We build small welding and machine-tending cells and buy in the robots for them.
We want our own floor-mounted six-axis industrial robot arm, run from our existing control cabinet.

1. Volume: 300 a year.
2. Payload: 6 kg, centred up to 100 mm ahead of the tool face and 50 mm beside its axis. The arm must also stand 180 N downward at the tool face.
3. Reach: 1,460 mm from the first axis to the wrist centre, to the nearest 10 mm.
4. Motion: at least 150° either way about the base. At least 180°/s on the first three axes and 320°/s on the others.
5. Repeatability: ±0.08 mm.
6. Access: with the hand straight, everything from the tool to 300 mm behind the wrist centre must pass an opening 240 mm wide and 180 mm high. No cables may hang outside there.
7. Mass: at most 180 kg, for our hoist.
8. Mounting: our pedestals have four M16 threads on a 190 mm square. Tools have an ISO 9409-1-40-4-M6 face.
9. Cabinet: 230 V, for up to 4,350 W of motors. Its two cables end in heavy-duty plugs, insert size 16 B.
10. Safety: the arm holds its pose when power fails and knows its position after a weekend switched off. The first three axes need mechanical stops that also hold in a full-speed runaway.
11. Surroundings: indoors, two shifts, with grinding dust, spatter and splashes.
12. Service: the arm's cables and the wrist motors must be changed with the arm on its pedestal.
13. Cost: €8,000 to make, without the cabinet, and at most €40,000 for all tooling.
14. We are a machining and assembly shop. We cannot grind gear teeth, and only our one gantry mill takes work longer than 700 mm.

## Design

**What 6 kg at full stretch asks of each joint**

The payload weighs 6 × 9.81 = 59 N. I put the tool face 110 mm ahead of the wrist centre, so the load's centre lies up to √(210² + 50²) = 216 mm from it. J5 must hold 59 × 0.216 = 12.7 N m, plus about 2 N m for the hand. J4 sees about the same with the hand bent square, and J6 sees 59 × 0.05 = 2.9 N m.

With the whole arm level, I estimate 480 N m at J2 and 126 N m at J3, to be measured on the first arm. Each kilogram at the wrist centre costs J2 9.81 × 1.314 = 12.9 N m, so weight matters most at the front.

**Buying reach with an offset shoulder**

J2 stands 145 mm ahead of J1 and 460 mm above the floor. The upper arm is 710 mm long. The forearm line runs 130 mm above J3, with the wrist centre 590 mm ahead. Reach is 145 + 710 + √(590² + 130²) = 1,459 mm.

With the shoulder on the J1 axis, the upper arm would have to be 855 mm long. Some 38 kg of elbow, forearm and payload would move out by 145 mm, which adds 54 N m at J2. That makes 534 N m of a continuous 555 before the longer arm's own weight. The offset avoids both that and a spring balancer.

**Turning the base with the cables in the middle**

A motor on the J1 axis would be simplest, but it blocks the place where cables twist least. I use a hollow 36:1 cycloidal reducer with a 38 mm bore pipe through it. The 1.5 kW motor stands beside it on the turntable and drives through 22 and 74 teeth, 121:1 in all. That gives 4.77 × 121 × 0.75 = 433 N m continuous and 1,200 N m peak. At an estimated 66 kg m², full speed takes about 0.2 s.

The price is lost motion. Each tooth is 0.05 mm thin, so 0.1 mm at 74 mm radius becomes 0.1 / 74 / 36 × 1,459 = 0.055 mm at the wrist. The flanks must therefore be ground. The pinion is the only gear we make, and it goes to a gear shop for that.

**Shoulder and elbow drives**

At J2 and J3 the motor lies on the joint's axis and drives a cycloidal reducer with its own main bearings.

- J2: 1.5 kW and 145.6:1 give 4.77 × 145.6 × 0.8 = 555 N m against 480.
- J3: 750 W and 126:1 give 2.39 × 126 × 0.8 = 241 N m against 126.

A forked upper arm would hold the elbow on both sides, but it needs a second beam and a second bearing in line at each end. The reducers' bearings make one beam enough. The elbow brings the forearm back to the robot's middle plane.

The beam is a ductile iron box, 74 mm thick with 9 mm walls. At J2's peak of 1,500 N m its bending stress stays below 20 MPa, so stiffness and casting set the wall. The same box in aluminium would bend about 2.4 times as far.

**A wrist that passes the opening**

J5 and J6 could be driven by nested shafts from motors at the elbow. That means more ground bevel gears and more lost motion. A motor hung outside the 148 mm fork is no better: at 100 mm long, it makes 248 mm, too wide for the opening.

So both 200 W motors lie across the fork, 165 and 230 mm behind the wrist centre, with 5 mm between them. Belts under the side covers run forward. One drives J5's 80:1 strain wave reducer. The other turns a cross shaft on the J5 axis, and a ground mitre pair passes its motion to J6's 50:1 unit. The fork measures 210 mm over the covers and 148 mm over the lid's screws.

The reducers limit J5 to 22 N m and J6 to 16 N m. J4 has a third 200 W motor, a 24 to 36 tooth belt and a hollow 50:1 unit, good for 33 N m.

**Twelve leads through turning joints**

Each motor has a power lead and an encoder lead. All twelve rise through the J1 pipe. Eight go on through conduit loops at J2 and J3 and through the hollow upper arm, to a round connector on the elbow. Four continue through the J4 bore and a coil in the forearm tube.

The cable is rated for 360° of twist a metre. J1 asks 170° over 570 mm, or 298° a metre. J4 asks 180° over 540 mm, or 333°, which leaves little spare.

**Stopping a runaway**

Under the turntable hangs an 18.5 mm pin of 42CrMo4, in one piece with its block. It meets a post on the base at 170.9° either way, just past the controller's 170°. J1's peak torque puts 1,200 / 0.12 = 10 kN on it. At a 35 mm lever that is 350,000 / 622 = 563 MPa, which heat-treated bar carries, at 650 MPa yield or more. A full-speed blow of ½ × 66 × 3.49² = 402 J is meant to fold the pin, which is then replaced. Whether it folds that far unbroken must be calculated.

J2 and J3 meet moulded polyurethane pads. These are compact and cushion only a slow run-on. After a full-speed blow the pads are changed and the reducer is inspected. These stops must hold in a runaway too, so the blow on their blocks, screws and lugs has still to be worked out and those parts sized for it. Larger ones may cost both joints some travel.

**Ten patterns for €40,000**

Ten castings and one pad mould share the tooling money, under €4,000 each. That rules out die casting. Wooden patterns and sand cores suit 300 sets a year and ask for draft, 3 mm of stock on machined faces and walls that feed.

Base, turntable and upper arm are ductile iron. The castings from the elbow forward are A356 aluminium, because J2 and J3 carry them. One side cover pattern serves both sides of the fork. The upper arm, 880 mm long over its ear for the gauge pin, is the only piece for the gantry.

Lids are laser-cut sheet, and shafts and rings are turned from C45. Motors, reducers, bearings, belts, mitre gears and connectors are bought.

**Assembly and access**

The J1 reducer goes under the turntable, and both go down onto the base. The J1 motor, J2 reducer, upper arm, J2 motor, elbow, J4 drive and forearm tube follow. The wrist is built on the bench and bolted on by four M8 screws. The harness is drawn from the elbow back to the base, and the boot over the J1 pipe is closed round it. Grease and the remaining covers come last.

The elbow connector lets the arm's harness be changed alone. The motors of J5 and J6 come out under the side covers, and their plugs are reached through the fork's lid. J4's comes out behind the elbow's hood. J1's carrier screws are driven from below, through the opening under the floor plate, so a new J1 reducer means lifting the arm off its pedestal. Two M12 threads on the turntable take the eye bolts.

**Check against the brief**

- Volume: patterns, bar and sheet work suit 300 a year. The gantry mill's hours are still to be added up.
- Payload: 6 kg met on continuous torque by calculation, 180 N to be tested. J2 is the tightest, at 480 of 555 N m. At full stretch the 180 N load adds 180 × 1.424 = 256 N m to the arm's own 390 at J2, and 180 × 0.11 = 20 N m at J5. Both stay under their peaks of 1,500 and 43 N m, but J2's 646 N m is above its continuous 555, so the motor can lift against it only for short spells. To stand still under it, the motor needs at most 646 / 145.6 = 4.4 N m of its continuous 4.77, and J2's brake can relieve it in a long push. That is slim while the arm's 390 N m is an estimate, so motor and brake must both be tried under the 180 N on the first arm.
- Reach: met, 1,459 mm for 1,460.
- Base turn: met, 170° either way for 150°.
- Speed: to be tested. The axes are set for 200°/s, and 356°/s or more in the wrist. J2's motor then turns at 4,850 rpm against a rated 3,000, so the motors are ordered for short runs at 5,000 rpm.
- Repeatability: to be tested. J1's gear pair and J6's mitre pair are the weak spots.
- Opening: met, 210 × 149 mm in 240 × 180 with the tube's front flange, and all leads inside.
- Mass: to be weighed. The target is 163 kg.
- Pedestal, tool face and plugs: the first two are met, with four 18 mm holes on a 190 mm square and four M6 on a 40 mm circle. The plugs fit in size, 16 B, but the cabinet's pole layout must be confirmed.
- Motor power: met, 2 × 1,500 + 750 + 3 × 200 = 4,350 W, the cabinet's limit.
- Holding and position: every motor has a brake, and two battery cells are to keep the encoders counting. Only their board is in the model yet, and their charge must be set against a weekend's draw. J2's brake needs at least 480 / 145.6 = 3.3 N m for the payload, and 4.4 N m to relieve the motor under the 180 N. Holding is to be tested.
- Stops: not yet met, as those of J2 and J3 are still to be sized and J1's fold calculated. All three are then to be tested at full speed. J2 and J3 may need repair afterwards.
- Dust and splashes: to be tested. Covers have gaskets. The J1 pipe would stand open at the top, so a split polyurethane boot on the turntable closes it round the leads and turns with them. It is turned from bar and needs no mould. Sealant goes under its foot and between the bundled leads, and what still runs down the pipe drains through the base's floor plate. The conduits and the open leads of J1 and J2 still need a sleeve against spatter.
- Life: not shown for two shifts. Reducers and bearings must be calculated and the leads twist-tested, J4's first.
- Service: met for cables and wrist motors.
- Cost: not costed. Quotes must show the €8,000 and the tooling's €40,000. Sand castings, stock drives, one ground pinion and the shared side cover serve it.

Two more points remain. The conduit loops stand out 300 mm from the arm's middle plane. At J2's rear stop the upper arm clears the conduit by only an estimated 3.6 mm. Squeezed pads could use that up, so the gland must move or the stop come sooner.

The model that follows still shows the J2 and J3 stops as first drawn. I won't release it until they are sized, J1's fold is calculated and the conduit has its clearance.

design.py (build123d, millimetres) builds the pieces and their assembly, and ends with product, the parts list, where each made piece names the folder of its shop programs. Its other words: bodies: what moves as one, the first standing still; joins: how the copies of a body hold; joints: a tree, each at 0 in the pose drawn; flexible: thin and springy; couples: gears, screws, belts and cables; cables: drawn only; order: each copy with the way it comes from, and how far; show: about six seconds of the product at work; stands: false if it is held, hung or bolted down; mounted: what a wall, door or bench holds; in_place: wound, tied or threaded where it sits; yearly: how many are made in a year; spec: the ratings, loads, sizes and flows of such a product; drives: what moves each axis; tools: tool points with their payload; unit: two parts of one bought reducer or screw; tolerances: datums, sizes and fits that matter, by piece. Part 1 of 4:

FILE: design.py
"""Six-axis industrial arm: 6 kg payload, 1,460 mm reach, floor mounted."""
import functools
import math
from typing import NamedTuple

from build123d import *


# ---------------------------------------------------------------- axes
SHOULDER_X, SHOULDER_Z = 145, 460  # J2 ahead of J1 and above the floor
UPPER_ARM = 710  # J2 to J3
ELBOW_RISE = 130  # J3 up to the J4 line
FOREARM = 590  # above J3 to the wrist centre
HAND = 110  # wrist centre to the tool face
TABLE_Z = 260  # underside of the turntable

TABLE = Pos(0, 0, TABLE_Z)
SHOULDER = Pos(SHOULDER_X, 0, SHOULDER_Z)
ELBOW = SHOULDER * Pos(0, 0, UPPER_ARM)
WRIST = ELBOW * Pos(FOREARM, 0, ELBOW_RISE)

# ---------------------------------------------------------------- shop sizes
DRAFT = 1.5  # on cast faces
STOCK = 3  # on cast faces that are machined
FIT = 0.04  # comes off the diameter of every spigot
PRESS = 0.02  # comes off the bore that holds a bearing's outer ring, N7
K5 = 0.01  # comes on the shaft that holds a bearing's inner ring
SLIDE = 0.01  # the play of a bearing's other ring, g5 or H6
RING_CORD, RING_DEPTH = 1.5, 1.2  # small O-rings are squeezed by a fifth
LEAD = 0.6  # lead-in chamfer of seats and spigots
EDGE_BREAK = 0.3  # on the cut edges of castings that a hand meets; it is milled but not drawn
GASKET_SHEET, GASKET = 1, 0.8  # as cut and as fitted
PITCH = {2: 0.4, 3: 0.5, 4: 0.7, 5: 0.8, 6: 1, 8: 1.25, 10: 1.5, 12: 1.75, 16: 2}  # ISO coarse threads
CLEAR = {2: 2.4, 3: 3.4, 4: 4.5, 5: 5.5, 6: 6.6, 8: 9, 10: 11, 16: 18}
DRILL_POINT = 140
ZERO_PIN = 6  # the gauge pin that finds the zero of J2 and J3
CLIP_WALL, CLIP_LEGS = 2.5, 2  # rubber-lined P-clips
BASE_CLIP, ARM_CLIP = (35, 15, 27, 6), (21, 12, 19, 5)  # bore, width, from the bundle to the screw, screw

X, Y, Z = Vector(1, 0, 0), Vector(0, 1, 0), Vector(0, 0, 1)
UP = (Align.CENTER, Align.CENTER, Align.MIN)
CUT = Mode.SUBTRACT


def facing(normal, x=0.0, y=0.0, z=0.0):
    """The plane through (x, y, z) that looks along normal. Its own x is X, or Y where it looks along X."""
    return Plane((x, y, z), x_dir=Y if abs(normal.X) > 0.9 else X, z_dir=normal)


def side(y):
    """The plane of a side view at y: its x is X, its y is Z, and it looks toward -Y."""
    return facing(-Y, y=y)


def polar(radius, angle):
    return radius * math.cos(math.radians(angle)), radius * math.sin(math.radians(angle))


def ring(pcd, count, start=0.0):
    return [polar(pcd / 2, start + 360 * k / count) for k in range(count)]


def corners(width, height, x=0.0, y=0.0):
    return [(x + i * width / 2, y + j * height / 2) for i, j in ((-1, -1), (1, -1), (1, 1), (-1, 1))]


def tangent(point, centre, radius, hand):
    """Where a line from point touches the circle; hand 1 or -1 picks the side."""
    dx, dy = point[0] - centre[0], point[1] - centre[1]
    u, v = polar(radius, math.degrees(math.atan2(dy, dx) + hand * math.acos(radius / math.hypot(dx, dy))))
    return centre[0] + u, centre[1] + v


class Holes(NamedTuple):
    """Holes that go into a face. kind: drill, tap, ream, or seat (a bored fit with its lead-in)."""
    face: Plane
    spots: list
    d: float
    depth: float
    kind: str = "drill"
    through: bool = False
    sink: tuple = ()  # counterbore: diameter, depth
    fine: float = 0  # pitch of a fine thread

    @property
    def pitch(self):
        return self.fine or PITCH[self.d]

    @property
    def core(self):
        """The drill that goes first."""
        return round(self.d - self.pitch, 2) if self.kind == "tap" else self.d - 0.2 if self.kind == "ream" else self.d

    @property
    def drilled(self):
        """The depth of that drill's full diameter."""
        return self.depth + (0 if self.through else 2.5 * self.pitch if self.kind == "tap" else 1 if self.kind == "ream" else 0)

    def places(self, lift=0.0):
        """Where the screws or pins stand, lift above the face."""
        return [self.face.location * Pos(u, v, lift - (self.sink[1] if self.sink else 0)) for u, v in self.spots]


class Flat(NamedTuple):
    """A machined face: all that stands above it within width x length is taken off, to the given height."""
    face: Plane
    width: float
    length: float
    height: float = STOCK + 3
    radius: float = 0  # corners of a pocket; 0 where the cutter runs out


def seat(face, d, depth):
    return Holes(face, [(0, 0)], d, depth, "seat")


def sealed_seat(face, d, depth):
    """A seat with a step at its mouth, in which the unit's flange squeezes an O-ring."""
    return Holes(face, [(0, 0)], d + 5, RING_DEPTH, through=True), seat(face.offset(-RING_DEPTH), d, depth - RING_DEPTH)


def grease_port(face, passage):
    """An M10 x 1 thread for the plug, and the drilled passage behind it."""
    return Holes(face, [(0, 0)], 10, 10, "tap", fine=1), Holes(face, [(0, 0)], 6, passage)


def half_section(profile, plane=Plane.XY):
    """The face to revolve about the plane's z, from (diameter, z) corners."""
    return Face(Wire.make_polygon([plane.from_local_coords((d / 2, 0, z)) for d, z in profile]))


def spin(profile, plane=Plane.XY, mode=Mode.ADD):
    revolve(half_section(profile, plane), Axis(plane.origin, plane.z_dir), mode=mode)


def disc(d, z0, z1, plane=Plane.XY, mode=Mode.ADD, bore=0):
    spin([(bore, z0), (d, z0), (d, z1), (bore, z1)], plane, mode)


def broken(profile, size=LEAD):
    """A turned section, given anticlockwise, with its square outer corners chamfered."""
    out = []
    for a, b, c in zip(profile[-1:] + profile[:-1], profile, profile[1:] + profile[:1]):
        p, q = Vector((b[0] - a[0]) / 2, b[1] - a[1]), Vector((c[0] - b[0]) / 2, c[1] - b[1])
        if b[0] > 0 and p.normalized().cross(q.normalized()).Z > 0.99 and min(p.length, q.length) > 2.2 * size:
            p, q = p.normalized() * size, q.normalized() * size
            out += [(b[0] - 2 * p.X, b[1] - p.Y), (b[0] + 2 * q.X, b[1] + q.Y)]
        else:
            out.append(b)
    return out


def machine(*features):
    """Cuts flats, seats and holes into the part that is being built."""
    for f in features:
        if isinstance(f, Flat):
            extrude(slab(f.face, f.width, f.length, f.radius), amount=f.height, mode=CUT)
            continue
        over = STOCK if f.sink else 0
        mouth = [(f.d + 2 * LEAD, 0), (f.d, -LEAD)] if f.kind == "seat" else [(f.sink[0], over), (f.sink[0], -f.sink[1]), (f.d, -f.sink[1])] if f.sink else [(f.d, 0)]
        floor = [(f.d, -f.depth)]
        if f.through or f.kind == "seat":
            floor += [(0, -f.depth)]
        else:
            floor += [(f.core, -f.depth), (f.core, -f.drilled)] * (f.kind != "drill")
            floor += [(0, -f.drilled - f.core / 2 / math.tan(math.radians(DRILL_POINT / 2)))]
        tool = Solid.revolve(half_section([(0, over), *mouth, *floor]), 360, Axis.Z)
        add([tool.moved(f.face.location * Pos(u, v)) for u, v in f.spots], mode=CUT)


def slab(plane, width, length, radius=0.0, x=0.0, y=0.0):
    """A rectangle on the plane, with round corners if a radius is given."""
    with BuildSketch(plane) as sketch:
        with Locations((x, y)):
            RectangleRounded(width, length, radius) if radius else Rectangle(width, length)
    return sketch.sketch


def figure(plane, points):
    """An outline on the plane from corners (x, y) or (x, y, radius), given anticlockwise."""
    with BuildSketch(plane) as sketch:
        Polygon(*[p[:2] for p in points], align=None)
        for p in points:
            if len(p) > 2:
                fillet(sketch.vertices().sort_by_distance((*p[:2], 0))[0], p[2])
    return sketch.sketch


def cone(plane, d, height, radius=0.0, draft=DRAFT):
    """A drafted round boss on the plane, its top edge rounded."""
    top = d / 2 - height * math.tan(math.radians(draft))
    section = Plane(plane.origin, plane.x_dir, -plane.y_dir)
    return Solid.revolve(figure(section, [(0, 0), (d / 2, 0), (top, height, radius) if radius else (top, height), (0, height)]).face(), 360, Axis(plane.origin, plane.z_dir))


def block(sketch, height, radius=0.0, both=False, draft=DRAFT):
    """A drafted pad on the sketch, its far edges rounded."""
    with BuildPart() as pad:
        extrude(sketch, amount=height, taper=draft, both=both)
        if radius:
            ends = pad.faces().sort_by(Axis((0, 0, 0), sketch.face().normal_at()))
            fillet(ends[-1].edges() + (ends[0].edges() if both else []), radius)
    return pad.part


# ================================================================ base
BASE_TOP, BASE_D, BASE_TOP_D, BASE_WALL = 188, 219, 192, 20
BASE_ROOF = 22
FOOT, FOOT_R, FOOT_LOW, FOOT_TOP = 242, 22, 10, 28
ANCHORS, PAD, PAD_R = 190, 46, 16
BOX_BACK, BOX_W, BOX_TOP = -164, 144, 168
BOX_MID = (FOOT_LOW + BOX_TOP) / 2
BOX_OPEN = (108, 124)
HATCH_Y, HATCH_W, HATCH_H, HATCH_MID = -122, 104, 132, 77
HATCH_OPEN, LEDGE_Y, LEDGE_OPEN = (76, 100), -102, 72  # the battery board sits on two ledges
POST_TOP, POST_FRONT, POST_STEP, POST_BACK = 225, -108, -140, -159
POST_W, POST_BACK_W, POST_ROOT, POST_CRADLE = 15, 70, -129.5, 12  # a blade on a wide back, hollowed to the stop's sleeve
J1_PILOT, J1_CARRIER_PCD = 80, 120
BOARD_HOLES = (54, 86)

BASE_SOLE = Flat(facing(-Z), FOOT, FOOT)
BASE_DECK = Flat(facing(Z, z=BASE_TOP), BASE_TOP_D + 4, BASE_TOP_D + 4, radius=BASE_TOP_D / 2 + 1.9)
BASE_POST = Flat(facing(Z, (POST_FRONT + POST_BACK) / 2, 0, POST_TOP), 56, POST_BACK_W + 4)
BASE_REAR = Flat(facing(-X, BOX_BACK, 0, BOX_MID), BOX_W + 4, BOX_TOP - FOOT_LOW + 4, 8)
BASE_SIDE = Flat(facing(-Y, 0, HATCH_Y, HATCH_MID), HATCH_W + 16, HATCH_H + 10, 8)
BASE_LEDGES = Flat(facing(-Y, 0, LEDGE_Y, HATCH_MID), HATCH_OPEN[0] - 4, HATCH_OPEN[1] - 4, radius=6.5)
BASE_ANCHORS = Holes(facing(Z, z=FOOT_TOP), corners(ANCHORS, ANCHORS), CLEAR[16], FOOT_TOP, through=True, sink=(32, 2))
BASE_DOWELS = Holes(facing(Z, z=FOOT_TOP), corners(130, 220), 8, FOOT_TOP - FOOT_LOW, "ream", True)  # they hold the casting on the mill
BASE_PILOT = seat(BASE_DECK.face, J1_PILOT, BASE_ROOF)
BASE_BOLTS = Holes(facing(-Z, z=BASE_TOP - BASE_ROOF), ring(J1_CARRIER_PCD, 8, 22.5), CLEAR[10], BASE_ROOF, through=True, sink=(18, 2))
BASE_PIN = Holes(BASE_DECK.face, [(J1_CARRIER_PCD / 2, 0)], 8, 10.5, "ream")
BASE_FLOOR = Holes(facing(-Z, z=FOOT_LOW), [(0, 0)], 206, 3, through=True)  # the floor plate lies in this
BASE_FLOOR_TAPS = Holes(BASE_FLOOR.face.offset(-BASE_FLOOR.depth), ring(192, 6), 5, 10, "tap")
BASE_EARTH = Holes(BASE_BOLTS.face, [(-J1_CARRIER_PCD / 2, 0)], 5, 11, "tap")
BASE_REAR_TAPS = Holes(BASE_REAR.face, [(u, v) for u in (-62, 62) for v in (-68, 0, 68)], 5, 11, "tap")
BASE_HATCH_TAPS = Holes(BASE_SIDE.face, corners(90, 118), 6, 12, "tap")
BASE_BOARD_TAPS = Holes(BASE_LEDGES.face, corners(*BOARD_HOLES), 3, 6, "tap")
BASE_POST_TAPS = Holes(facing(Z, -152, 0, POST_TOP), [(0, -6), (0, 6)], 4, 9, "tap")
DRAIN_Y, DRAIN_Z, DRAIN_RING = 60, BASE_TOP - BASE_ROOF / 2, (10, 2)  # J1's old grease leaves under the reducer, through the roof
BASE_DRAIN = Holes(BASE_DECK.face, [(0, DRAIN_Y)], 6, BASE_TOP - DRAIN_Z + 3, sink=(DRAIN_RING[0] + 2 * DRAIN_RING[1], 0.8 * DRAIN_RING[1]))
BASE_OUTLET = grease_port(facing(Y, 0, BASE_TOP_D / 2 + 1.5, DRAIN_Z), BASE_TOP_D / 2 + 1.5 - DRAIN_Y)
BASE_CLIP_TAP = Holes(facing(-Y, 0, 78, 68), [(0, 0)], BASE_CLIP[3], 12, "tap")  # inside, opposite the hatch


@functools.cache
def base_skin():
    sole = Plane.XY.offset(FOOT_LOW)
    with BuildPart() as skin:
        add(block(slab(sole, FOOT, FOOT, FOOT_R), FOOT_TOP - FOOT_LOW, 4))
        tall = BASE_TOP - FOOT_LOW
        add(cone(sole, BASE_D, tall + STOCK, 7, math.degrees(math.atan((BASE_D - BASE_TOP_D) / 2 / tall))))
        fillet([e for e in skin.edges().filter_by(GeomType.CIRCLE) if abs(e.center().Z - FOOT_TOP) < 0.01 and e.radius > FOOT / 4], 5)
        back = BOX_BACK - STOCK - 2.5
        add(block(slab(sole, -back, BOX_W, 6, back / 2), BOX_TOP - FOOT_LOW, 5, draft=1.1))
        out = HATCH_Y - STOCK - 2
        add(block(slab(sole, HATCH_W + 8, -out, 5, 0, out / 2), HATCH_MID + HATCH_H / 2 + 3 - FOOT_LOW, 3, draft=1.1))
        roof, high = Plane.XY.offset(BOX_TOP - 1), POST_TOP + STOCK - BOX_TOP + 1
        flank = [(POST_FRONT, POST_W / 2, 3), (POST_ROOT, POST_W / 2, POST_CRADLE), (POST_STEP, POST_BACK_W / 2, 3), (POST_BACK - 1, POST_BACK_W / 2, 3)]
        add(block(figure(roof, flank + [(x, -y, r) for x, y, r in flank[::-1]]), high, draft=1.1))  # the J1 stop meets this at 170.9 degrees, either way
        for x, y in corners(ANCHORS, ANCHORS):
            add(block(slab(facing(-Z, x, y, FOOT_LOW), PAD, PAD, PAD_R), FOOT_LOW + STOCK, draft=3))
    return skin.part


@functools.cache
def base_room():
    """What the core leaves hollow."""
    with BuildPart() as room:
        tall = BASE_TOP - BASE_ROOF - FOOT_LOW
        add(cone(Plane.XY.offset(FOOT_LOW), BASE_D - 2 * BASE_WALL, tall, 6, math.degrees(math.atan((BASE_D - BASE_TOP_D) / 2 / (BASE_TOP - FOOT_LOW)))))
        disc(J1_PILOT - 2 * STOCK, FOOT_LOW + tall, BASE_TOP + STOCK)
        extrude(slab(BASE_REAR.face.offset(8), *BOX_OPEN, 10), amount=-130)
        extrude(slab(BASE_SIDE.face.offset(8), *HATCH_OPEN, 8), amount=HATCH_Y - LEDGE_Y - 8 + 2)
        extrude(slab(BASE_SIDE.face, HATCH_OPEN[0] - 6, LEDGE_OPEN, 8), amount=-60)
        add(block(slab(BASE_CLIP_TAP.face.offset(-14), 28, 54, 4, 0, -12), 14, 2, draft=5), mode=CUT)
    return room.part


def make_base():
    with BuildPart() as base:
        add(base_skin())
        add(base_room(), mode=CUT)
        machine(BASE_SOLE, BASE_DECK, BASE_POST, BASE_REAR, BASE_SIDE, BASE_LEDGES)
        machine(BASE_PILOT, BASE_ANCHORS, BASE_DOWELS, BASE_BOLTS, BASE_PIN, BASE_EARTH, BASE_FLOOR, BASE_FLOOR_TAPS)
        machine(BASE_REAR_TAPS, BASE_HATCH_TAPS, BASE_BOARD_TAPS, BASE_POST_TAPS, BASE_DRAIN, *BASE_OUTLET, BASE_CLIP_TAP)
    return base.part


PLATE_T, HATCH_T = 3, 2
REAR_PLATE = (138, 152, 6)
CONNECTOR_Y, CONNECTOR_CUT, CONNECTOR_HOLES = 26, (35, 82, 3), (32, 103)  # for inserts of size 16 B
CONNECTOR_TAPS = Holes(Plane.XY, corners(*CONNECTOR_HOLES), 4, 6, "tap", True)
CONNECTOR_LOCKS = Holes(Plane.XY, [(0, s * CONNECTOR_HOLES[1] / 2) for s in (-1, 1)], 4, 5, "tap")  # for the locking screws of the cabinet's plugs
BOARD = (64, 94, 4)
CELL_X, CELL_PLUS, CELL_PEGS = 15, 23, [(6, -2.75), (-6, -49.2)]  # two AA holders: their plus pins, and their pegs from there
BOARD_T, BOARD_PLUG = 1.6, (0, -24)  # the keyed plug stands on its back
POINTER_W, POINTER_FOOT, POINTER_H, POINTER_T = 24, 22, 38, 4
POINTER_X = -137  # the upright's front face
POINTER_HOLES = [(BASE_POST_TAPS.face.origin.X - POINTER_X, v) for _, v in BASE_POST_TAPS.spots]


def flat_piece(outline, thickness, holes=(), windows=()):
    """A laser-cut plate: holes are (spots, diameter), windows are sketches."""
    with BuildPart() as plate:
        extrude(outline, amount=thickness)
        for spots, d in holes:
            with Locations(spots):
                Hole(d / 2)
        for window in windows:
            extrude(window, amount=thickness, mode=CUT)
    return plate.part


def connector_panel(thickness):
    screws = [(y + u, v) for y in (-CONNECTOR_Y, CONNECTOR_Y) for u, v in CONNECTOR_TAPS.spots + CONNECTOR_LOCKS.spots]
    return flat_piece(slab(Plane.XY, *REAR_PLATE), thickness, [(BASE_REAR_TAPS.spots, CLEAR[5]), (screws, CLEAR[4])], [slab(Plane.XY, *CONNECTOR_CUT, y) for y in (-CONNECTOR_Y, CONNECTOR_Y)])


def make_connector_plate():
    return connector_panel(PLATE_T)


def make_connector_gasket():
    """Seals the plate to the base and both connectors to the plate."""
    return connector_panel(GASKET_SHEET)


def make_hatch():
    return flat_piece(slab(Plane.XY, HATCH_W, HATCH_H, 7), HATCH_T, [(BASE_HATCH_TAPS.spots, CLEAR[6])])


def make_hatch_gasket():
    return flat_piece(slab(Plane.XY, HATCH_W, HATCH_H, 7), GASKET_SHEET, [(BASE_HATCH_TAPS.spots, CLEAR[6])], [slab(Plane.XY, *HATCH_OPEN, 8)])


def round_sheet(d):
    return Face(Wire.make_circle(d / 2))


def make_floor_plate():
    """What runs down the J1 pipe drains through the middle hole."""
    return flat_piece(round_sheet(BASE_FLOOR.d - 1), HATCH_T, [(BASE_FLOOR_TAPS.spots, CLEAR[5]), ([(0, 0)], 6)])


def make_floor_gasket():
    return flat_piece(round_sheet(BASE_FLOOR.d - 1), GASKET_SHEET, [(BASE_FLOOR_TAPS.spots, CLEAR[5]), ([(0, 0)], BASE_D - 2 * BASE_WALL)])


def make_battery_board():
    return flat_piece(slab(Plane.XY, *BOARD), BOARD_T, [(BASE_BOARD_TAPS.spots, 3.2), ([(x + u, CELL_PLUS + v) for x in (-CELL_X, CELL_X) for u, v in CELL_PEGS], 2.6)])


def make_base_pointer():
    """Bent angle on the stop post; at J1's zero its edges line up with the table pointer's. The upright's front face is x = 0."""
    t = POINTER_T
    with BuildPart() as angle:
        section = [(-POINTER_FOOT, 0), (0, 0, 2 * t), (0, POINTER_H), (-t, POINTER_H), (-t, t, t), (-POINTER_FOOT, t)]
        extrude(figure(side(POINTER_W / 2), section), amount=POINTER_W)
        with Locations(POINTER_HOLES):
            Hole(CLEAR[4] / 2)
    return angle.part


# ================================================================ bought units
BACKLASH = 0.05  # comes off each tooth of J1's pinion and centre gear


def toothed(module, teeth):
    """Outline of a 20 degree involute spur gear with a tooth on +x."""
    pitch, angle = module * teeth / 2, math.radians(20)
    base, root, tip = pitch * math.cos(angle), pitch - 1.25 * module, pitch + module
    involute = lambda r: math.tan(a := math.acos(min(base / r, 1))) - a
    half = lambda r: math.degrees((math.pi * module / 2 - BACKLASH) / 2 / pitch + involute(pitch) - involute(r))
    start = max(base, root)
    radii = [root] * (root < base) + [start + (tip - start) * k / 4 for k in range(5)]
    flank = [(r, -half(r)) for r in radii] + [(r, half(r)) for r in reversed(radii)]
    return Face(Wire.make_polygon([polar(r, a + 360 * k / teeth) for k in range(teeth) for r, a in flank]))


KEYS = {12: (4, 1.8), 14: (5, 2.3), 19: (6, 2.8)}  # DIN 6885: width, depth of the hub's keyway


def keyway(bore, z0, z1):
    width, depth = KEYS[bore]
    extrude(slab(Plane.XY.offset(z0), bore / 2 + depth, width, 0, (bore / 2 + depth) / 2), amount=z1 - z0, mode=CUT)


def fitted_key(shaft, z0, z1):
    """The key that a bought shaft comes with."""
    width, depth = KEYS[shaft]
    extrude(slab(Plane.XY.offset(z0), shaft / 2 + depth - 0.3, width - FIT, 0, (shaft / 2 + depth - 0.3) / 2), amount=z1 - z0)


def plain_holes(holes):
    """The tapped or clear holes of a bought part."""
    machine(holes._replace(kind="drill", through=True))


def o_ring_groove(bore, cord, z, way, plane=Plane.XY):
    """A face groove that leaves a fifth of the cord to squeeze."""
    disc(bore + 2.4 * cord, z, z + way * 0.8 * cord, plane, CUT, bore - 0.4 * cord)


class Servo(NamedTuple):
    """AC servo motor with brake and absolute encoder. Flange face on z = 0, shaft along +z, sockets toward +y."""
    frame: float
    flange: float
    pcd: float
    screw: int
    pilot: float
    body: float
    encoder_d: float
    encoder: float
    shaft: int
    shaft_length: float
    power_at: float  # the power socket, behind the flange face

    @property
    def bolts(self):
        return ring(self.pcd, 4, 45)

    @property
    def encoder_at(self):
        return self.body + self.encoder / 2

    @property
    def sockets(self):
        """The faces of the power socket and of the encoder socket."""
        heights = (self.frame / 2 + PLUG_BASE, self.encoder_d / 2 + 2) if self is MAIN_MOTOR else (self.frame / 2, self.frame / 2)
        return [facing(Y, 0, y, -z) for y, z in zip(heights, (self.power_at, self.encoder_at))]

    @property
    def end_tap(self):
        return Holes(Plane.XY.offset(self.shaft_length), [(0, 0)], 6, 16, "tap")


MAIN_MOTOR = Servo(100, 12, 115, 8, 95, 142, 68, 44, 19, 55, 80)  # 1.5 kW
ELBOW_MOTOR = Servo(80, 8, 90, 5, 70, 118, 66, 22, 19, 35, 50)  # 750 W
WRIST_MOTOR = Servo(60, 7, 70, 5, 50, 82, 54, 18, 14, 30, 45)  # 200 W
MOTOR_RING = {m: (m.pilot + 1, RING_CORD) for m in (MAIN_MOTOR, ELBOW_MOTOR)}
PLUG_D, PLUG_L, PLUG_BASE, PLUG_LEAD = 26, 32, 6, (15, 22)  # M23 right-angle plugs of the main motors; where the lead leaves
PLUG_THREAD = Holes(facing(-Z), [(0, 0)], 23, 8.5, "tap", fine=1)
FLAT_PLUG, FLAT_BODY, FLAT_LEAD = (14, 18, 3), (9.6, 11), (7, 6.5)  # plugs of the small motors
FLAT_PLUG_SPOTS = [(0, -7), (0, 7)]
LUG_BARREL = (-8, 0, 11)


def plug_nose(plane, play):
    """The keyed nose of a flat plug, or its socket."""
    w, h = 5 + play, 3.5 + play
    return extrude(figure(plane, [(-w, -h), (w, -h), (w, h - 2), (w - 2, h), (-w, h)]), amount=-3 - play, mode=Mode.PRIVATE)


def socket_taps(face):
    return Holes(face, FLAT_PLUG_SPOTS, 2, 4.2, "tap")


def motor_socket(m, k):
    face = m.sockets[k]
    if m is MAIN_MOTOR:
        spin(broken([(0, 0), (PLUG_THREAD.d, 0), (PLUG_THREAD.d, 8), (18, 8), (18, 1), (0, 1)], 0.4), face)
    else:
        add(plug_nose(face, 0.1), mode=CUT)
        plain_holes(socket_taps(face))


def screw_heads(face, spots, d, height):
    """The heads of the screws that a bought unit comes with."""
    for u, v in spots:
        seat = Plane(face.location * Pos(u, v))
        spin(broken([(0, 0), (d, 0), (d, height), (0, height)], 0.5), seat)
        extrude(figure(seat.offset(height), ring(0.5 * d, 6)), amount=-0.6 * height, mode=CUT)


def make_motor_frame(m):
    with BuildPart() as frame:
        extrude(slab(Plane.XY, m.frame, m.frame, 0.12 * m.frame), amount=-m.flange)
        extrude(slab(Plane.XY.offset(-m.flange), m.frame - 1, m.frame - 1), amount=m.flange - m.body)
        chamfer(frame.faces().sort_by(Axis.Z)[0].edges(), 0.03 * m.frame)
        notch = m.pcd / 2 / math.sqrt(2) - m.screw - 0.5
        for x, y in corners(2 * notch + 40, 2 * notch + 40):
            extrude(slab(Plane.XY.offset(-m.flange), 40, 40, m.screw, x, y), amount=-m.body, mode=CUT)
        disc(m.pilot - FIT, 0, 3)
        if m is MAIN_MOTOR:
            extrude(slab(facing(Y, 0, m.frame / 2 - 1, -m.power_at), 34, 34, 3), amount=PLUG_BASE + 1)
            extrude(slab(facing(Y, 0, m.frame / 2 - 1, -m.power_at - 34), 30, 28, 3), amount=4)
            screw_heads(facing(-Z, z=-m.body), ring(94, 4, 62), 7, 3)
        else:
            extrude(slab(facing(Y, 0, m.frame / 2 - 1, -m.power_at), *FLAT_PLUG[:2]), amount=1)
        motor_socket(m, 0)
        disc(0.78 * m.frame, -m.flange - 4, 5 - m.body, mode=CUT)
        disc(m.shaft + 3.06, -m.body, 3, mode=CUT)  # the rotor's bearings
        plain_holes(Holes(Plane.XY, m.bolts, CLEAR[m.screw], m.flange))
    return frame.part


def make_motor_stator(m):
    with BuildPart() as stator:
        disc(0.78 * m.frame, -m.flange - 6, -0.66 * m.body, bore=0.46 * m.frame + 1)
    return stator.part


def make_motor_brake(m):
    with BuildPart() as brake:
        disc(0.78 * m.frame, -0.72 * m.body, 5 - m.body, bore=m.shaft + 6)
        disc(0.68 * m.frame, -0.76 * m.body + 0.3, -0.76 * m.body - 3.3, mode=CUT)  # the friction disc runs here
    return brake.part


def make_motor_rotor(m):
    with BuildPart() as rotor:
        spin([(0, -m.body - 6), (m.shaft + 3, -m.body - 6), (m.shaft + 3, 3), (m.shaft - FIT / 2, 3), (m.shaft - FIT / 2, m.shaft_length - LEAD), (m.shaft - 2 * LEAD, m.shaft_length), (0, m.shaft_length)])
        disc(0.46 * m.frame, -m.flange - 8, -0.64 * m.body)  # magnets
        disc(0.66 * m.frame, -0.76 * m.body, -0.76 * m.body - 3)  # brake disc
        disc(0.6 * m.encoder_d, -m.body - 4, -m.body - 6)  # code disc
        fitted_key(m.shaft, 0.3 * m.shaft_length, m.shaft_length - 2)
        if m is not WRIST_MOTOR:
            plain_holes(m.end_tap)
    return rotor.part


def make_motor_encoder(m):
    with BuildPart() as encoder:
        add(cone(facing(-Z, z=-m.body), m.encoder_d, m.encoder, 3, 0.5))
        if m is MAIN_MOTOR:
            extrude(slab(facing(Y, 0, 0, -m.encoder_at), 32, 32, 3), amount=m.encoder_d / 2 + 2)
            screw_heads(facing(-Z, z=-m.body - m.encoder), ring(54, 4, 45), 5.5, 2)
        else:
            extrude(slab(facing(Y, 0, 0, -m.encoder_at), *FLAT_PLUG[:2]), amount=m.frame / 2)
        motor_socket(m, 1)
        disc(m.encoder_d - 8, -m.body, -m.body - 7, mode=CUT)
        disc(m.encoder_d - 8, -m.body - 8.6, 3 - m.body - m.encoder, mode=CUT)  # behind the sensor board
    return encoder.part


def make_round_plug():
    """Keyed right-angle plug on z = 0; its lead leaves along +x."""
    with BuildPart() as plug:
        spin(broken([(0, 0), (PLUG_D + 2, 0), (PLUG_D + 2, 10), (PLUG_D - 2, 10), (PLUG_D - 2, PLUG_L), (0, PLUG_L)], 1.5))
        disc(14, 0, PLUG_LEAD[0], facing(X, z=PLUG_LEAD[1]))
        plain_holes(PLUG_THREAD)
    return plug.part


def make_flat_plug():
    """Keyed plug with two screws, on z = 0; its lead leaves along x."""
    with BuildPart() as plug:
        extrude(slab(Plane.XY, *FLAT_PLUG[:2], 2), amount=FLAT_PLUG[2])
        extrude(slab(Plane.XY, FLAT_PLUG[0], FLAT_BODY[0]), amount=FLAT_BODY[1])
        chamfer(plug.faces().sort_by(Axis.Z)[-1].edges(), 1)
        add(plug_nose(Plane.XY, 0))
        with Locations(FLAT_PLUG_SPOTS):
            Hole(CLEAR[2] / 2)
    return plug.part


def make_earth_lug():
    """Right-angle ring terminal; its barrel points along +z."""
    with BuildPart() as lug:
        disc(10, 0, 1)
        extrude(slab(Plane.XY, 8, 4, 0, -5), amount=1)
        disc(5.6, 0, LUG_BARREL[2], facing(Z, LUG_BARREL[0]))
        Hole(5.3 / 2)
    return lug.part


class Cycloid(NamedTuple):
    """Two-stage cycloidal reducer with its own main bearings. Output face on z = 0, input toward -z."""
    case: tuple  # outer corners (diameter, z)
    bore: float
    length: float
    face: float  # thickness of the output flange
    hollow: float
    pins: int  # in the case; the discs have one lobe less
    first: tuple  # the spur stage: module, teeth of the input gear, teeth of the cranks' gears
    bolts: Holes
    taps: Holes
    pin: Holes
    seal: tuple  # O-ring in the output face

    @property
    def ratio(self):
        return 1 + self.pins * self.first[2] / self.first[1]

    @property
    def cranks(self):
        return self.first[0] * (self.first[1] + self.first[2])

    def wheel(self, k):
        """The diameter at which the input gear (1) or a crank's gear (2) is drawn, without its teeth."""
        return self.first[0] * self.first[k] - 0.5

    @property
    def stage(self):
        """Top and bottom of the room of the two discs."""
        return -self.face - 7, self.spurs[0] + 11

    @property
    def spurs(self):
        return 8 - self.length, 1 - self.length

    @property
    def post(self):
        return (self.bore - 20 - self.hollow) / 2 - 8


J1_CASE_D, J1_CASE_H, J1_NECK, J1_SPIGOT = 195, 60, 12, 162
J1_STACK = J1_CASE_H + J1_NECK
OUTPUT_OUT, SEAT_Y, OUTPUT_Y = 39, 62, 101  # J2 and J3: the output stands this far out of the case's seat
J1_REDUCER = Cycloid(((J1_CASE_D, -J1_NECK), (J1_CASE_D, -J1_STACK), (J1_SPIGOT - FIT, -J1_STACK), (J1_SPIGOT - FIT, -J1_STACK - 6)), 156, 77, 22, 49 + FIT, 60, (0.7, 96, 56),
                     Holes(Plane.XY.offset(-J1_NECK), ring(176, 12, 15), 9, J1_CASE_H), Holes(Plane.XY, ring(J1_CARRIER_PCD, 8, 22.5), 10, 18, "tap"), Holes(Plane.XY, [(J1_CARRIER_PCD / 2, 0)], 8, 10), (90, 2))
J2_REDUCER = Cycloid(((150, -7), (150, -19), (183, -19), (183, -OUTPUT_OUT), (150 - FIT, -OUTPUT_OUT), (150 - FIT, -60.5)), 124, 69.5, 17, 34, 40, (1.25, 13, 47),
                     Holes(Plane.XY.offset(-19), ring(168, 16, 11.25), 9, 20), Holes(Plane.XY, ring(96, 12, 15), 8, 15, "tap"), Holes(Plane.XY, [(0, 48)], 6, 10), (66, 2))
J3_REDUCER = Cycloid(((110, -7), (110, -24), (133, -24), (133, -OUTPUT_OUT), (110 - FIT, -OUTPUT_OUT), (110 - FIT, -53)), 94, 62, 17, 34, 40, (0.9, 16, 50),
                     Holes(Plane.XY.offset(-24), ring(122, 16, 11.25), 5.5, 15), Holes(Plane.XY, ring(68, 6), 10, 15.5, "tap"), Holes(Plane.XY, [(0, 34)], 6, 10), (44, 2))
CASE_RING = {J1_REDUCER.bore: (158, 2), J2_REDUCER.bore: (146, 2), J3_REDUCER.bore: (106, 2)}
CRANK_D, THROW = 10, 0.9
PIPE_TAPS = Holes(Plane.XY.offset(4), ring(66, 4, 45), 4, 9, "tap")
PIPE_RING = (53, 1.5)


def case_ring_z(r):
    return r.case[-2][1] - 3


def make_cycloid_case(r):
    with BuildPart() as case:
        spin(broken([(r.bore + 0.5, r.case[0][1]), *r.case, (r.bore + 0.5 - 8 * (r is J1_REDUCER), r.case[-1][1]), *[(r.bore - 7.5, 3 - J1_STACK), (r.bore + 0.5, 3 - J1_STACK)] * (r is J1_REDUCER)][::-1]))
        plain_holes(r.bolts)
        z, cord = case_ring_z(r), CASE_RING[r.bore][1]
        disc(r.case[-1][0] + 1, z - 0.7 * cord, z + 0.7 * cord, mode=CUT, bore=r.case[-1][0] - 1.6 * cord)
    return case.part


def make_cycloid_carrier(r):
    top, bottom = r.stage
    with BuildPart() as carrier:
        spin(broken([(0, top), (r.bore - 16, top), (r.bore - 16, -r.face), (r.bore - FIT, -r.face), (r.bore - FIT, 0), (0, 0)]))
        disc(r.bore - 16, bottom, r.spurs[0] + 1)
        for x, y in ring(r.cranks, 3, 60):
            disc(r.post, top, bottom, facing(Z, x, y))
        if r is J1_REDUCER:
            spin(broken([(0, 0), (J1_PILOT - FIT, 0), (J1_PILOT - FIT, 4), (0, 4)]))
            plain_holes(PIPE_TAPS)
            o_ring_groove(*PIPE_RING, 4, -1)
            plain_holes(Holes(Plane.XY, [(0, -DRAIN_Y)], BASE_DRAIN.d, -top))
        disc(r.hollow, 5, -r.length, mode=CUT)
        plain_holes(Holes(Plane.XY.offset(top + 5), ring(r.cranks, 3), CRANK_D, r.length))
        plain_holes(r.taps)
        plain_holes(r.pin)
        o_ring_groove(*r.seal, 0, -1)
    return carrier.part


def make_cycloid_bearing(r):
    """One of the two angular-contact main bearings."""
    with BuildPart() as bearing:
        spin(broken([(r.bore - 15.94, 0), (r.bore + 0.5, 0), (r.bore + 0.5, 6.9), (r.bore - 15.94, 6.9)], 0.4))
    return bearing.part


def make_cycloid_disc(r):
    """Drawn off centre by the cranks' throw."""
    lobes = [polar(r.bore / 2 - 2.6 + THROW * (-1) ** k, 180 * k / (r.pins - 1)) for k in range(2 * (r.pins - 1))]
    with BuildPart() as wheel:
        extrude(Face(Wire([Edge.make_spline([Vector(x + THROW, y) for x, y in lobes], periodic=True)])), amount=(r.stage[0] - r.stage[1]) / 2 - 0.7, dir=Z)
        with Locations([(x + THROW, y) for x, y in ring(r.cranks, 3, 60)]):
            Hole(r.post / 2 + THROW + 0.3)
        with Locations(ring(r.cranks, 3)):
            Hole(CRANK_D / 2)
        Hole(r.hollow / 2 + 1)
    return wheel.part


def make_cycloid_crank(r):
    """Crankshaft with its spur gear, drawn without teeth."""
    with BuildPart() as crank:
        disc(CRANK_D, r.stage[0] + 5, r.spurs[0])
        disc(r.wheel(2), *r.spurs)
    return crank.part


INPUT_HUB, INPUT_TIP = (30, 3), 12  # an input gear's hub: diameter and end wall; its teeth end so far past the motor's shaft


def input_end(m):
    return m.shaft_length + INPUT_TIP


def motor_seat_y(m, r):
    """The motor stands back so far that only the input gear's small pinion lies between the cranks' gears."""
    return OUTPUT_Y + math.ceil(r.spurs[0] + 0.5) - input_end(m)


def make_input_gear(m, r):
    """The reducer's own input gear, bored for the motor, in the motor's coordinates."""
    hub, step = INPUT_HUB[0], m.shaft_length + INPUT_HUB[1]
    with BuildPart() as gear:
        spin(broken([(m.shaft, 5), (hub, 5), (hub, step), (r.wheel(1), step), (r.wheel(1), input_end(m)), (CLEAR[6], input_end(m)), (CLEAR[6], m.shaft_length), (m.shaft, m.shaft_length)]))
        keyway(m.shaft, 5, m.shaft_length)
    return gear.part


class Wave(NamedTuple):
    """Strain wave reducer on its own crossed roller bearing. Output face on z = 0, input toward -z."""
    case: tuple
    output: float
    cup: float
    shaft: tuple  # outer corners of the input shaft, from the output end
    bore: float
    bolts: Holes
    taps: Holes

    @property
    def back(self):
        return self.case[-1][1]


J4_WAVE = Wave(((90, -3), (90, -4), (132, -4), (132, -26), (90 - FIT, -26), (90 - FIT, -53.5)), 76, 64, ((35, -1), (35, -54), (42 - FIT, -54), (42 - FIT, -59.5)), 29,
               Holes(Plane.XY.offset(-4), ring(120, 12, 15), 5.5, 22), Holes(Plane.XY, ring(57, 12, 15), 4, 8, "tap"))
J5_WAVE = Wave(((68 - FIT, -3), (68 - FIT, -23), (88, -23), (88, -29), (60, -29), (60, -36)), 54, 44, ((16, -6), (16, -37), (12 - FIT / 2, -37), (12 - FIT / 2, -57)), 0,
               Holes(Plane.XY.offset(-23), ring(78, 8, 22.5), 4.5, 6), Holes(Plane.XY, ring(36, 8, 22.5), 4, 8, "tap"))
J6_WAVE = Wave(((86, -5), (86, -21), (60 - FIT, -21), (60 - FIT, -44)), 66, 44, ((16, -6), (16, -64.5), (12 - FIT / 2, -64.5), (12 - FIT / 2, -81)), 0,
               Holes(Plane.XY.offset(-5), ring(77, 8, 22.5), 4.5, 16), Holes(Plane.XY, ring(59, 6), 3, 7.5, "tap"))
WAVE_FACE, ROLLER_Z, ROLLER = 16, -12, 2.4
J4_INPUT_TAPS = Holes(facing(-Z, z=J4_WAVE.shaft[-1][1]), ring(35.5, 6), 3, 5.5, "tap")
J6_RECESS = (30, 3.5)
J6_PIN = Holes(Plane.XY, [(0, -26)], 4, 5)


def roller_track(w, size):
    return [(w.output + 2 * size, ROLLER_Z), (w.output, ROLLER_Z + size), (w.output - 2 * size, ROLLER_Z), (w.output, ROLLER_Z - size)]


def make_wave_housing(w):
    """With the circular spline and the outer race."""
    inside = [(w.shaft[0][0] + 0.06, w.back), (w.shaft[0][0] + 0.06, w.back + 4), (w.cup + 0.4, w.back + 4), (w.cup + 0.4, w.back + 12), (w.cup + 4, w.back + 12), (w.cup + 4, -WAVE_FACE - 0.4), (w.output + 0.6, -WAVE_FACE - 0.4), (w.output + 0.6, w.case[0][1])]
    with BuildPart() as housing:
        spin(broken([*w.case, *inside][::-1], 0.5))
        spin(roller_track(w, ROLLER), mode=CUT)
        plain_holes(w.bolts)
    return housing.part


def make_wave_rollers(w):
    with BuildPart() as rollers:
        spin(roller_track(w, ROLLER))
    return rollers.part


def make_wave_output(w):
    """Output flange with the flexspline cup."""
    with BuildPart() as output:
        spin(broken([(0, -WAVE_FACE), (w.cup - 2, -WAVE_FACE), (w.cup - 2, w.back + 5), (w.cup, w.back + 5), (w.cup, -WAVE_FACE), (w.output - FIT, -WAVE_FACE), (w.output - FIT, 0), (0, 0)], 0.5))
        spin(roller_track(w, ROLLER + 0.04), mode=CUT)
        disc(w.shaft[0][0] + 0.06, 0 if w.bore else w.shaft[0][1] + 0.1, -WAVE_FACE, mode=CUT)
        plain_holes(w.taps)
        if w is J6_WAVE:
            machine(seat(Plane.XY, *J6_RECESS))
            plain_holes(J6_PIN)
    return output.part


def make_wave_input(w):
    """Input shaft with the wave generator."""
    with BuildPart() as shaft:
        spin(broken([(w.bore, w.shaft[0][1]), *w.shaft, (w.bore, w.shaft[-1][1])][::-1], 0.4))
        disc(w.cup - 2.4, w.back + 4.1, w.back + 11, bore=w.shaft[0][0] - 1)
        if w.bore:
            plain_holes(J4_INPUT_TAPS)
        else:
            fitted_key(12, w.shaft[-1][1] + 1, w.shaft[-2][1] - 2)
    return shaft.part


# HTD 5M belts and pulleys
BELT_PITCH, BELT_W, BELT_BACK, BELT_LAND = 5, 9, 1.17, 0.57
BELT_TOOTH = [(0.5, 1.85), (1.15, 1.2), (1.4, 0)]
GROOVE_R, GROOVE_DEEP = 1.6, 2.2
PULLEY_TEETH, PULLEY_HUB_D, PULLEY_FLANGE, PULLEY_FACE = 24, 27, 1.5, 11
MOTOR_HUB, DRIVEN_HUB, DRIVEN_FACE = 9, 7, 12
HUB_GAP = 1  # between a hub that turns and its motor's face
MOTOR_PULLEY_MID, DRIVEN_L = MOTOR_HUB + PULLEY_FLANGE + PULLEY_FACE / 2, DRIVEN_HUB + DRIVEN_FACE
MOTOR_PULLEY_TAP, DRIVEN_TAP = (Holes(facing(Y, 0, PULLEY_HUB_D / 2, hub - 3), [(0, 0)], 4, 8, "tap") for hub in (MOTOR_HUB, DRIVEN_HUB))
PULLEY_OD = PULLEY_TEETH * BELT_PITCH / math.pi - 2 * BELT_LAND


def pitch_radius(teeth):
    return teeth * BELT_PITCH / 2 / math.pi


def belt_span(first, second, length):
    """Centre distance, and the slant of the runs."""
    r1, r2, span = pitch_radius(first), pitch_radius(second), length / 4
    for _ in range(20):
        slant = math.asin((r1 - r2) / span)
        span = (length - r1 * (math.pi + 2 * slant) - r2 * (math.pi - 2 * slant)) / 2 / math.cos(slant)
    return span, slant


def belt_phases(first, second, length):
    """The turn of each pulley that lays its grooves on the belt's teeth."""
    span, slant = belt_span(first, second, length)
    return 90 - math.degrees(slant), 90 - math.degrees(slant - span * math.cos(slant) / pitch_radius(second))


def make_belt(first, second, length):
    """The first pulley is at the origin, the second on +x."""
    (span, a), r1, r2 = belt_span(first, second, length), pitch_radius(first), pitch_radius(second)
    run, wrap = span * math.cos(a), r2 * (math.pi - 2 * a)

    def point(s, h):
        if s < run:
            return (r1 + h) * math.sin(a) + s * math.cos(a), (r1 + h) * math.cos(a) - s * math.sin(a)
        if s < run + wrap:
            t = math.pi / 2 - a - (s - run) / r2
            return span + (r2 + h) * math.cos(t), (r2 + h) * math.sin(t)
        if s < 2 * run + wrap:
            s -= run + wrap
            return span + (r2 + h) * math.sin(a) - s * math.cos(a), -(r2 + h) * math.cos(a) - s * math.sin(a)
        t = a - math.pi / 2 - (s - 2 * run - wrap) / r1
        return (r1 + h) * math.cos(t), (r1 + h) * math.sin(t)

    tooth = [(-u, h) for u, h in BELT_TOOTH[::-1]] + BELT_TOOTH
    inside = [point((k + 0.5) * BELT_PITCH + u, -BELT_LAND - h) for k in range(length // BELT_PITCH) for u, h in tooth]
    top1, top2 = point(0, BELT_BACK), point(run, BELT_BACK)
    with BuildPart() as belt:
        with BuildLine() as back:
            Line(top1, top2)
            ThreePointArc(top2, (span + r2 + BELT_BACK, 0), (top2[0], -top2[1]))
            Line((top2[0], -top2[1]), (top1[0], -top1[1]))
            ThreePointArc((top1[0], -top1[1]), (-r1 - BELT_BACK, 0), top1)
        extrude(Face(back.wire(), [Wire.make_polygon(inside)]).moved(Pos(0, 0, -BELT_W / 2)), amount=BELT_W, dir=Z)
    return belt.part


def pulley_grooves(teeth, z, length):
    """Cuts the grooves, half a pitch off +x."""
    floor = pitch_radius(teeth) - BELT_LAND - GROOVE_DEEP
    with BuildSketch(Plane.XY.offset(z)) as grooves:
        with PolarLocations(floor + 2.2, teeth, 180 / teeth):
            SlotOverall(4.4, 2 * GROOVE_R)
    extrude(grooves.sketch, amount=length, mode=CUT)


def make_motor_pulley():
    """Stock pulley with two flanges, keyway and set screw; the hub's end, z = 0, is set off the motor's face with a feeler gauge."""
    bore, low = WRIST_MOTOR.shaft, MOTOR_HUB + PULLEY_FLANGE
    high, end = low + PULLEY_FACE, low + PULLEY_FACE + PULLEY_FLANGE
    with BuildPart() as pulley:
        spin([(bore, 0), (PULLEY_HUB_D, 0), (PULLEY_HUB_D, MOTOR_HUB), (42, MOTOR_HUB), (42, low), (PULLEY_OD, low), (PULLEY_OD, high), (42, high), (42, end), (bore, end)])
        pulley_grooves(PULLEY_TEETH, low, PULLEY_FACE)
        keyway(bore, 0, end)
        plain_holes(MOTOR_PULLEY_TAP)
    return pulley.part


def make_driven_pulley():
    """Stock pulley without flanges, with keyway and set screw; the hub's end is z = 0."""
    with BuildPart() as pulley:
        spin([(12, 0), (PULLEY_HUB_D, 0), (PULLEY_HUB_D, DRIVEN_HUB), (PULLEY_OD, DRIVEN_HUB), (PULLEY_OD, DRIVEN_L), (12, DRIVEN_L)])
        pulley_grooves(PULLEY_TEETH, DRIVEN_HUB, DRIVEN_FACE)
        keyway(12, 0, DRIVEN_L)
        plain_holes(DRIVEN_TAP)
    return pulley.part


MITRE_MODULE, MITRE_TEETH, MITRE_FACE, MITRE_BACK = 1.5, 24, 8, 32
MITRE_SHIM = (12.1, 16, 0.5)  # behind the cross shaft's gear; its thickness is picked to set the mesh
MITRE_TAP = Holes(facing(Y, 0, 12, 26), [(0, 0)], 4, 7, "tap")


def make_mitre_gear():
    """Stock zerol mitre gear; the cone's apex is the origin, and a tooth lies on +x. Its curved teeth are drawn straight"""
    m, r, half = MITRE_MODULE, MITRE_MODULE * MITRE_TEETH / 2, math.sqrt(0.5)
    toe = 1 - MITRE_FACE * half / r
    heel = lambda h: (2 * (r + h * half), r - h * half)
    (tip_d, tip_z), (root_d, root_z) = heel(m), heel(-1.6 * m)
    gap = [(-1.25 * m, 0.33 * m), (-0.55 * m, 0.66 * m), (0, 0.85 * m), (0.55 * m, 1.09 * m), (1.2 * m, 1.44 * m)]
    section = [Vector(r + h * half, s * w, r - h * half) for s, way in ((1, 1), (-1, -1)) for h, w in gap[::way]]
    space = Solid.make_loft([Wire.make_polygon([p * k for p in section]) for k in (toe - 0.08, 1.08)], True)
    with BuildPart() as gear:
        spin([(12, root_z * toe), (root_d * toe, root_z * toe), (tip_d * toe, tip_z * toe), (tip_d, tip_z), (root_d, root_z), (24, root_z + 1), (24, MITRE_BACK - 2), (15.5, MITRE_BACK - 2), (15.5, MITRE_BACK - MITRE_SHIM[2]), (12, MITRE_BACK - MITRE_SHIM[2])])
        add([space.rotate(Axis.Z, 360 * (k + 0.5) / MITRE_TEETH) for k in range(MITRE_TEETH)], mode=CUT)
        keyway(12, 0, MITRE_BACK)
        plain_holes(MITRE_TAP)
    return gear.part


# ---------------------------------------------------------------- standard parts
def socket(z, across, depth):
    extrude(Face(Wire.make_polygon([(x, y, z) for x, y in ring(across / math.cos(math.radians(30)), 6)])), amount=depth, dir=-Z, mode=CUT)


HEX_KEY = {2: 1.5, 3: 2.5, 4: 3, 5: 4, 6: 5, 8: 6, 10: 8}


@functools.cache
def make_screw(standard, d, length):
    """ISO 4762 cap screw, ISO 7380 button head screw or ISO 4026 set screw."""
    shank = [(0, -length), (0.76 * d, -length), (d, 0.12 * d - length), (d, 0)]
    with BuildPart() as screw:
        if standard == "ISO4762":
            head = {2: 3.8, 3: 5.5, 4: 7, 5: 8.5, 6: 10, 8: 13, 10: 16}[d]
            spin([*shank, (head, 0), (head, 0.9 * d), (head - 0.16 * d, d), (0, d)])
            socket(d, HEX_KEY[d], 0.55 * d)
        elif standard == "ISO7380":
            head = {3: 5.7, 4: 7.6, 5: 9.5, 6: 10.5}[d]
            spin([*shank, (head, 0), (head, 0.08 * d), (0.9 * head, 0.22 * d), (0.68 * head, 0.43 * d), (0.45 * head, 0.55 * d), (0, 0.55 * d)])
            socket(0.55 * d, 0.6 * d, 0.35 * d)
        else:
            spin([*shank, (0, 0)])
            socket(0, d / 2, d / 2)
    return screw.part


@functools.cache
def make_ring(bore, outside, width, edge=0.3):
    """A washer, sleeve, dowel or bearing ring, standing on z = 0."""
    with BuildPart() as part:
        spin(broken([(bore, 0), (outside, 0), (outside, width), (bore, width)], edge))
    return part.part


DIAMOND_LAND, DIAMOND_PLAY, DIAMOND_GRIP = 1, 0.02, 0.02  # the shank is ground to p6, for an H7 hole


def make_diamond_pin(d, length, shank):
    """Locating pin with a round shank on z = 0. Its head bears on two lands, toward +x and -x, so it clocks a reducer and leaves the centring to the pilot."""
    foot, head, land = d + DIAMOND_GRIP, d - DIAMOND_PLAY, DIAMOND_LAND / 2
    crest = math.sqrt((head / 2) ** 2 - land ** 2)
    waist = land + crest * math.tan(math.radians(30))
    with BuildPart() as pin:
        spin(broken([(0, 0), (foot, 0), (foot, shank), (head, shank), (head, length), (0, length)], 0.3))
        for s in (1, -1):
            relief = [(0, waist), (crest, land), (d, land), (d, d), (-d, d), (-d, land), (-crest, land)]
            extrude(figure(Plane.XY.offset(shank), [(s * x, s * y) for x, y in relief]), amount=length, mode=CUT)
    return pin.part


def make_inner_ring(bore, outside, width):
    return make_ring(bore, bore + (outside - bore) / 3, width)


def make_outer_ring(bore, outside, width):
    """With the balls and seals."""
    return make_ring(bore + (outside - bore) / 3 + 0.06, outside, width)


def make_circlip(groove, thickness, width, lug):
    """DIN 471, as it sits in its groove; its gap looks toward -y."""
    inner, gap, ear = groove / 2, 5.6, 5
    with BuildPart() as clip:
        with BuildSketch():
            with Locations((0, 0.2 * width)):
                Circle(inner + 0.8 * width)
            Rectangle(gap + 2 * ear, inner + lug, align=(Align.CENTER, Align.MAX))
            Circle(inner + lug, mode=Mode.INTERSECT)
            Circle(inner, mode=CUT)
            Rectangle(gap, groove, align=(Align.CENTER, Align.MAX), mode=CUT)
            with Locations([(s * (gap + ear) / 2, -inner - lug / 2) for s in (-1, 1)]):
                Circle(1.25, mode=CUT)
        extrude(amount=thickness)
    return clip.part

def make_p_clip(bore, width, reach, screw):
    """DIN 3016 band with its lining, drawn shut: the legs lie on z = 0, the screw stands on the z axis, and the bundle runs along y."""
    r = bore / 2 + CLIP_WALL
    with BuildPart() as clip:
        with BuildSketch(side(width / 2)):
            with Locations((-reach, r)):
                Circle(r)
                Circle(bore / 2, mode=CUT)
            with Locations((-reach, 0)):
                Rectangle(reach + width / 2, CLIP_LEGS, align=(Align.MIN, Align.MIN))
        extrude(amount=width)
        Hole(CLEAR[screw] / 2, 2 * CLIP_LEGS)
    return clip.part


def make_o_ring(bore, cord):
    with BuildPart() as seal:
        Torus((bore + cord) / 2, cord / 2)
    return seal.part


def make_shaft_seal(shaft, outside, width):
    """DIN 3760, with the oversize of its rubber jacket; the open side looks toward -z."""
    outside += 0.2
    with BuildPart() as seal:
        spin([(outside, 0), (outside, width), (shaft + 1.6, width), (shaft - 0.3, 1.8), (shaft + 1, 0.6), (shaft + 3.4, 0.6), (shaft + 3.8, width - 1.6), (outside - 3, width - 1.6), (outside - 3, 0)])
    return seal.part


def make_screw_plug(d, length, collar=0.0, height=0.0):
    """DIN 906, or DIN 908 with a collar; the port's face is z = 0."""
    with BuildPart() as plug:
        disc(d, -length, 0)
        if collar:
            spin(broken([(0, 0), (collar, 0), (collar, height), (0, height)]))
        socket(height, d / 2, 4)
    return plug.part


POWER_D, ELBOW_POWER_D, WRIST_POWER_D, ENCODER_D, EARTH_D = 9, 7, 6, 5.5, 3  # the cables
TRUNK_R, TRUNK_Y = 7.8, 6.5  # the eight leads of J3 to J6 and the arm's earth wire run as one bundle, off centre in the J1 pipe
TRUNK_D = 2 * TRUNK_R + WRIST_POWER_D
MAIN_LEADS = [(POWER_D, (-5, -11)), (ENCODER_D, (-13, -4)), (POWER_D, (5, -11)), (ENCODER_D, (13, -4))]  # those of J1 and J2 lie beside it
GLAND_M, GLAND_THREAD, GLAND_L = 32, 6, 26
CONDUIT_D, SWIVEL_BORE, TIE = 28, 25, (40, 42.6, 4.8)


def make_gland(bore):
    """M32 x 1.5 conduit fitting; the wall's face is z = 0."""
    with BuildPart() as gland:
        disc(GLAND_M, -GLAND_THREAD, 0)
        extrude(Face(Wire.make_polygon(ring(41, 6))), amount=5)
        spin(broken([(0, 5), (36, 5), (36, GLAND_L), (0, GLAND_L)], 3))
        Hole(bore / 2)
    return gland.part


def make_cable_tie():
    """Drawn shut round the neck of the pipe's boot, which it presses on the leads; its tail is cut off."""
    bore, outside, width = TIE
    with BuildPart() as tie:
        disc(outside, 0, width, bore=bore)
        extrude(slab(Plane.XY, 6, 7, 1, -outside / 2 - 2), amount=width)
    return tie.part


SOCKET_M, SOCKET_L, SOCKET_BACK, JAM_NUT, ARM_PLUG_L = 36, 28, 14, 6, 40  # the round connector between arm and elbow
SOCKET_FLAT, SOCKET_PLAY = 17, 0.5  # its flat, from the middle, keeps it from turning in the wall
SOCKET_THREAD = Holes(Plane.XY.offset(SOCKET_L), [(0, 0)], SOCKET_M, SOCKET_L, "tap", fine=1.5)
JAM_THREAD, ARM_PLUG_THREAD = (Holes(facing(-Z), [(0, 0)], SOCKET_M, depth, "tap", fine=1.5) for depth in (JAM_NUT, 11))


def make_elbow_socket():
    """Jam-nut receptacle; its flange bears on z = 0, and the leads leave through a clamp toward -z."""
    with BuildPart() as body:
        spin(broken([(0, -SOCKET_BACK), (30, -SOCKET_BACK), (30, -3), (44, -3), (44, 0), (SOCKET_M, 0), (SOCKET_M, SOCKET_L), (0, SOCKET_L)]))
        extrude(slab(Plane.XY, 4, SOCKET_M, 0, SOCKET_FLAT + 2), amount=SOCKET_L, mode=CUT)
    return body.part


def make_jam_nut():
    with BuildPart() as nut:
        extrude(Face(Wire.make_polygon(ring(48, 6))), amount=JAM_NUT)
        plain_holes(JAM_THREAD)
    return nut.part


def make_arm_plug():
    """Keyed plug with coupling nut, cable clamp and conduit adapter, on z = 0."""
    with BuildPart() as plug:
        spin(broken([(0, 0), (42, 0), (42, 16), (32, 16), (32, ARM_PLUG_L), (0, ARM_PLUG_L)], 1.5))
        plain_holes(ARM_PLUG_THREAD)
    return plug.part


def make_pipe_bushing():
    """Pushed on the top of the J1 pipe, to keep the leads off its edge; the pipe's end is z = 0."""
    with BuildPart() as bush:
        spin(broken([(PIPE_TRACK - 0.6, -4.5), (50, -4.5), (50, 3), (PIPE_BORE - 1, 3), (PIPE_BORE - 1, 0), (PIPE_TRACK - 0.6, 0)], 1))
    return bush.part


# the inserts' pins: diameter, pitch across and along, number across and along, and the middle of the field
SIGNAL_PINS, POWER_PINS = [(1.6, 5, 7, 4, 10, 0)], [(4, 8, 15, 3, 2, -22), (2.5, 6, 7, 4, 5, 16)]


def make_connector(pins):
    """Flush panel connector for a 16 B insert, screwed on from behind; its flange's face is z = 0."""
    with BuildPart() as plug:
        extrude(slab(Plane.XY, 43, 113, 5), amount=-6)
        extrude(slab(Plane.XY, CONNECTOR_CUT[0] - 1, CONNECTOR_CUT[1] - 1, 3), amount=PLATE_T + 2)
        extrude(slab(Plane.XY, CONNECTOR_CUT[0] - 1, CONNECTOR_CUT[1] - 1, 3), amount=-24)
        extrude(slab(Plane.XY.offset(PLATE_T + 2), 29, 76, 2), amount=-14, mode=CUT)
        for d, *grid, middle in pins:
            with Locations((0, middle, PLATE_T - 12)):
                with GridLocations(*grid):
                    Cylinder(d / 2, 10, align=UP)
        plain_holes(CONNECTOR_TAPS)
        plain_holes(CONNECTOR_LOCKS)
    return plug.part


# ================================================================ turntable and J1 drive; z = 0 is the turntable's underside
TABLE_D, TABLE_H, DRUM_D, DRUM_H = 228, 27, 184, 82
GEAR_MODULE, PINION_TEETH, WHEEL_TEETH = 2, 22, 74
PINION_ANGLE, MOTOR_ANGLE = 225, 230
PINION = polar(GEAR_MODULE * (PINION_TEETH + WHEEL_TEETH) / 2, PINION_ANGLE)
BOSS_D, BOSS_LOW, MOTOR_PAD, PAD_LOW, PAD_TOP = 70, 12, 108, 72, 101
GEAR_ROOM_H, PINION_ROOM_D, PINION_ROOM_LOW = 68, 54, 33
J2 = (SHOULDER_X, SHOULDER_Z - TABLE_Z)
J2_MOTOR_Y, J2_ROOM_Y, J2_BOSS_D = motor_seat_y(MAIN_MOTOR, J2_REDUCER), 27.5, 184
CHEEK_R, CHEEK_FACE_R, CHEEK_NEAR, CHEEK_FAR = 95, 87, J2_MOTOR_Y - 4, 60
NECK_NEAR, NECK_POCKET, WEB_NEAR = 10, 14, 40  # widths
WEB_FOOT, WEB_BACK, WEB_KNEE = 76, -60, 134
LUG_Y, REAR_LUG = 94, (30, 24)  # the lugs that the arm's buffers meet stand out so far
BUFFER_BLOCK, BUFFER_PAD, BUFFER_TAPER, BUFFER_R = (28, 28, 23), (11.5, 26, 18), 5, (122, 96)  # the last: from J2 and from J3
BUFFER_LEAN = math.degrees(math.atan(BUFFER_TAPER / BUFFER_PAD[1]))
J2_REAR_STOP, J2_FORWARD_STOP, FRONT_LUG, FRONT_LUG_Y = -87, 122.5, (30, 50), 141
J2_ZERO, J2_ZERO_Y = polar(104, 168), 72  # at J2's zero the gauge pin goes through an ear of the arm into this boss
HARNESS_HOLE = (-14, 122)  # the upper arm passes over the conduit down to its rear stop
STOP_R, STOP_IN, STOP_OUT, STOP_H = 120, J1_CASE_D / 2 + 0.5, 133, 15
STOP_W, STOP_NOSE = 70, 48  # widths
PIPE_D, PIPE_TRACK, PIPE_BORE, PIPE_FOOT_D, PIPE_FLANGE, PIPE_TOP = 45 - SLIDE, 42, 38, 49, (78, 5), 88
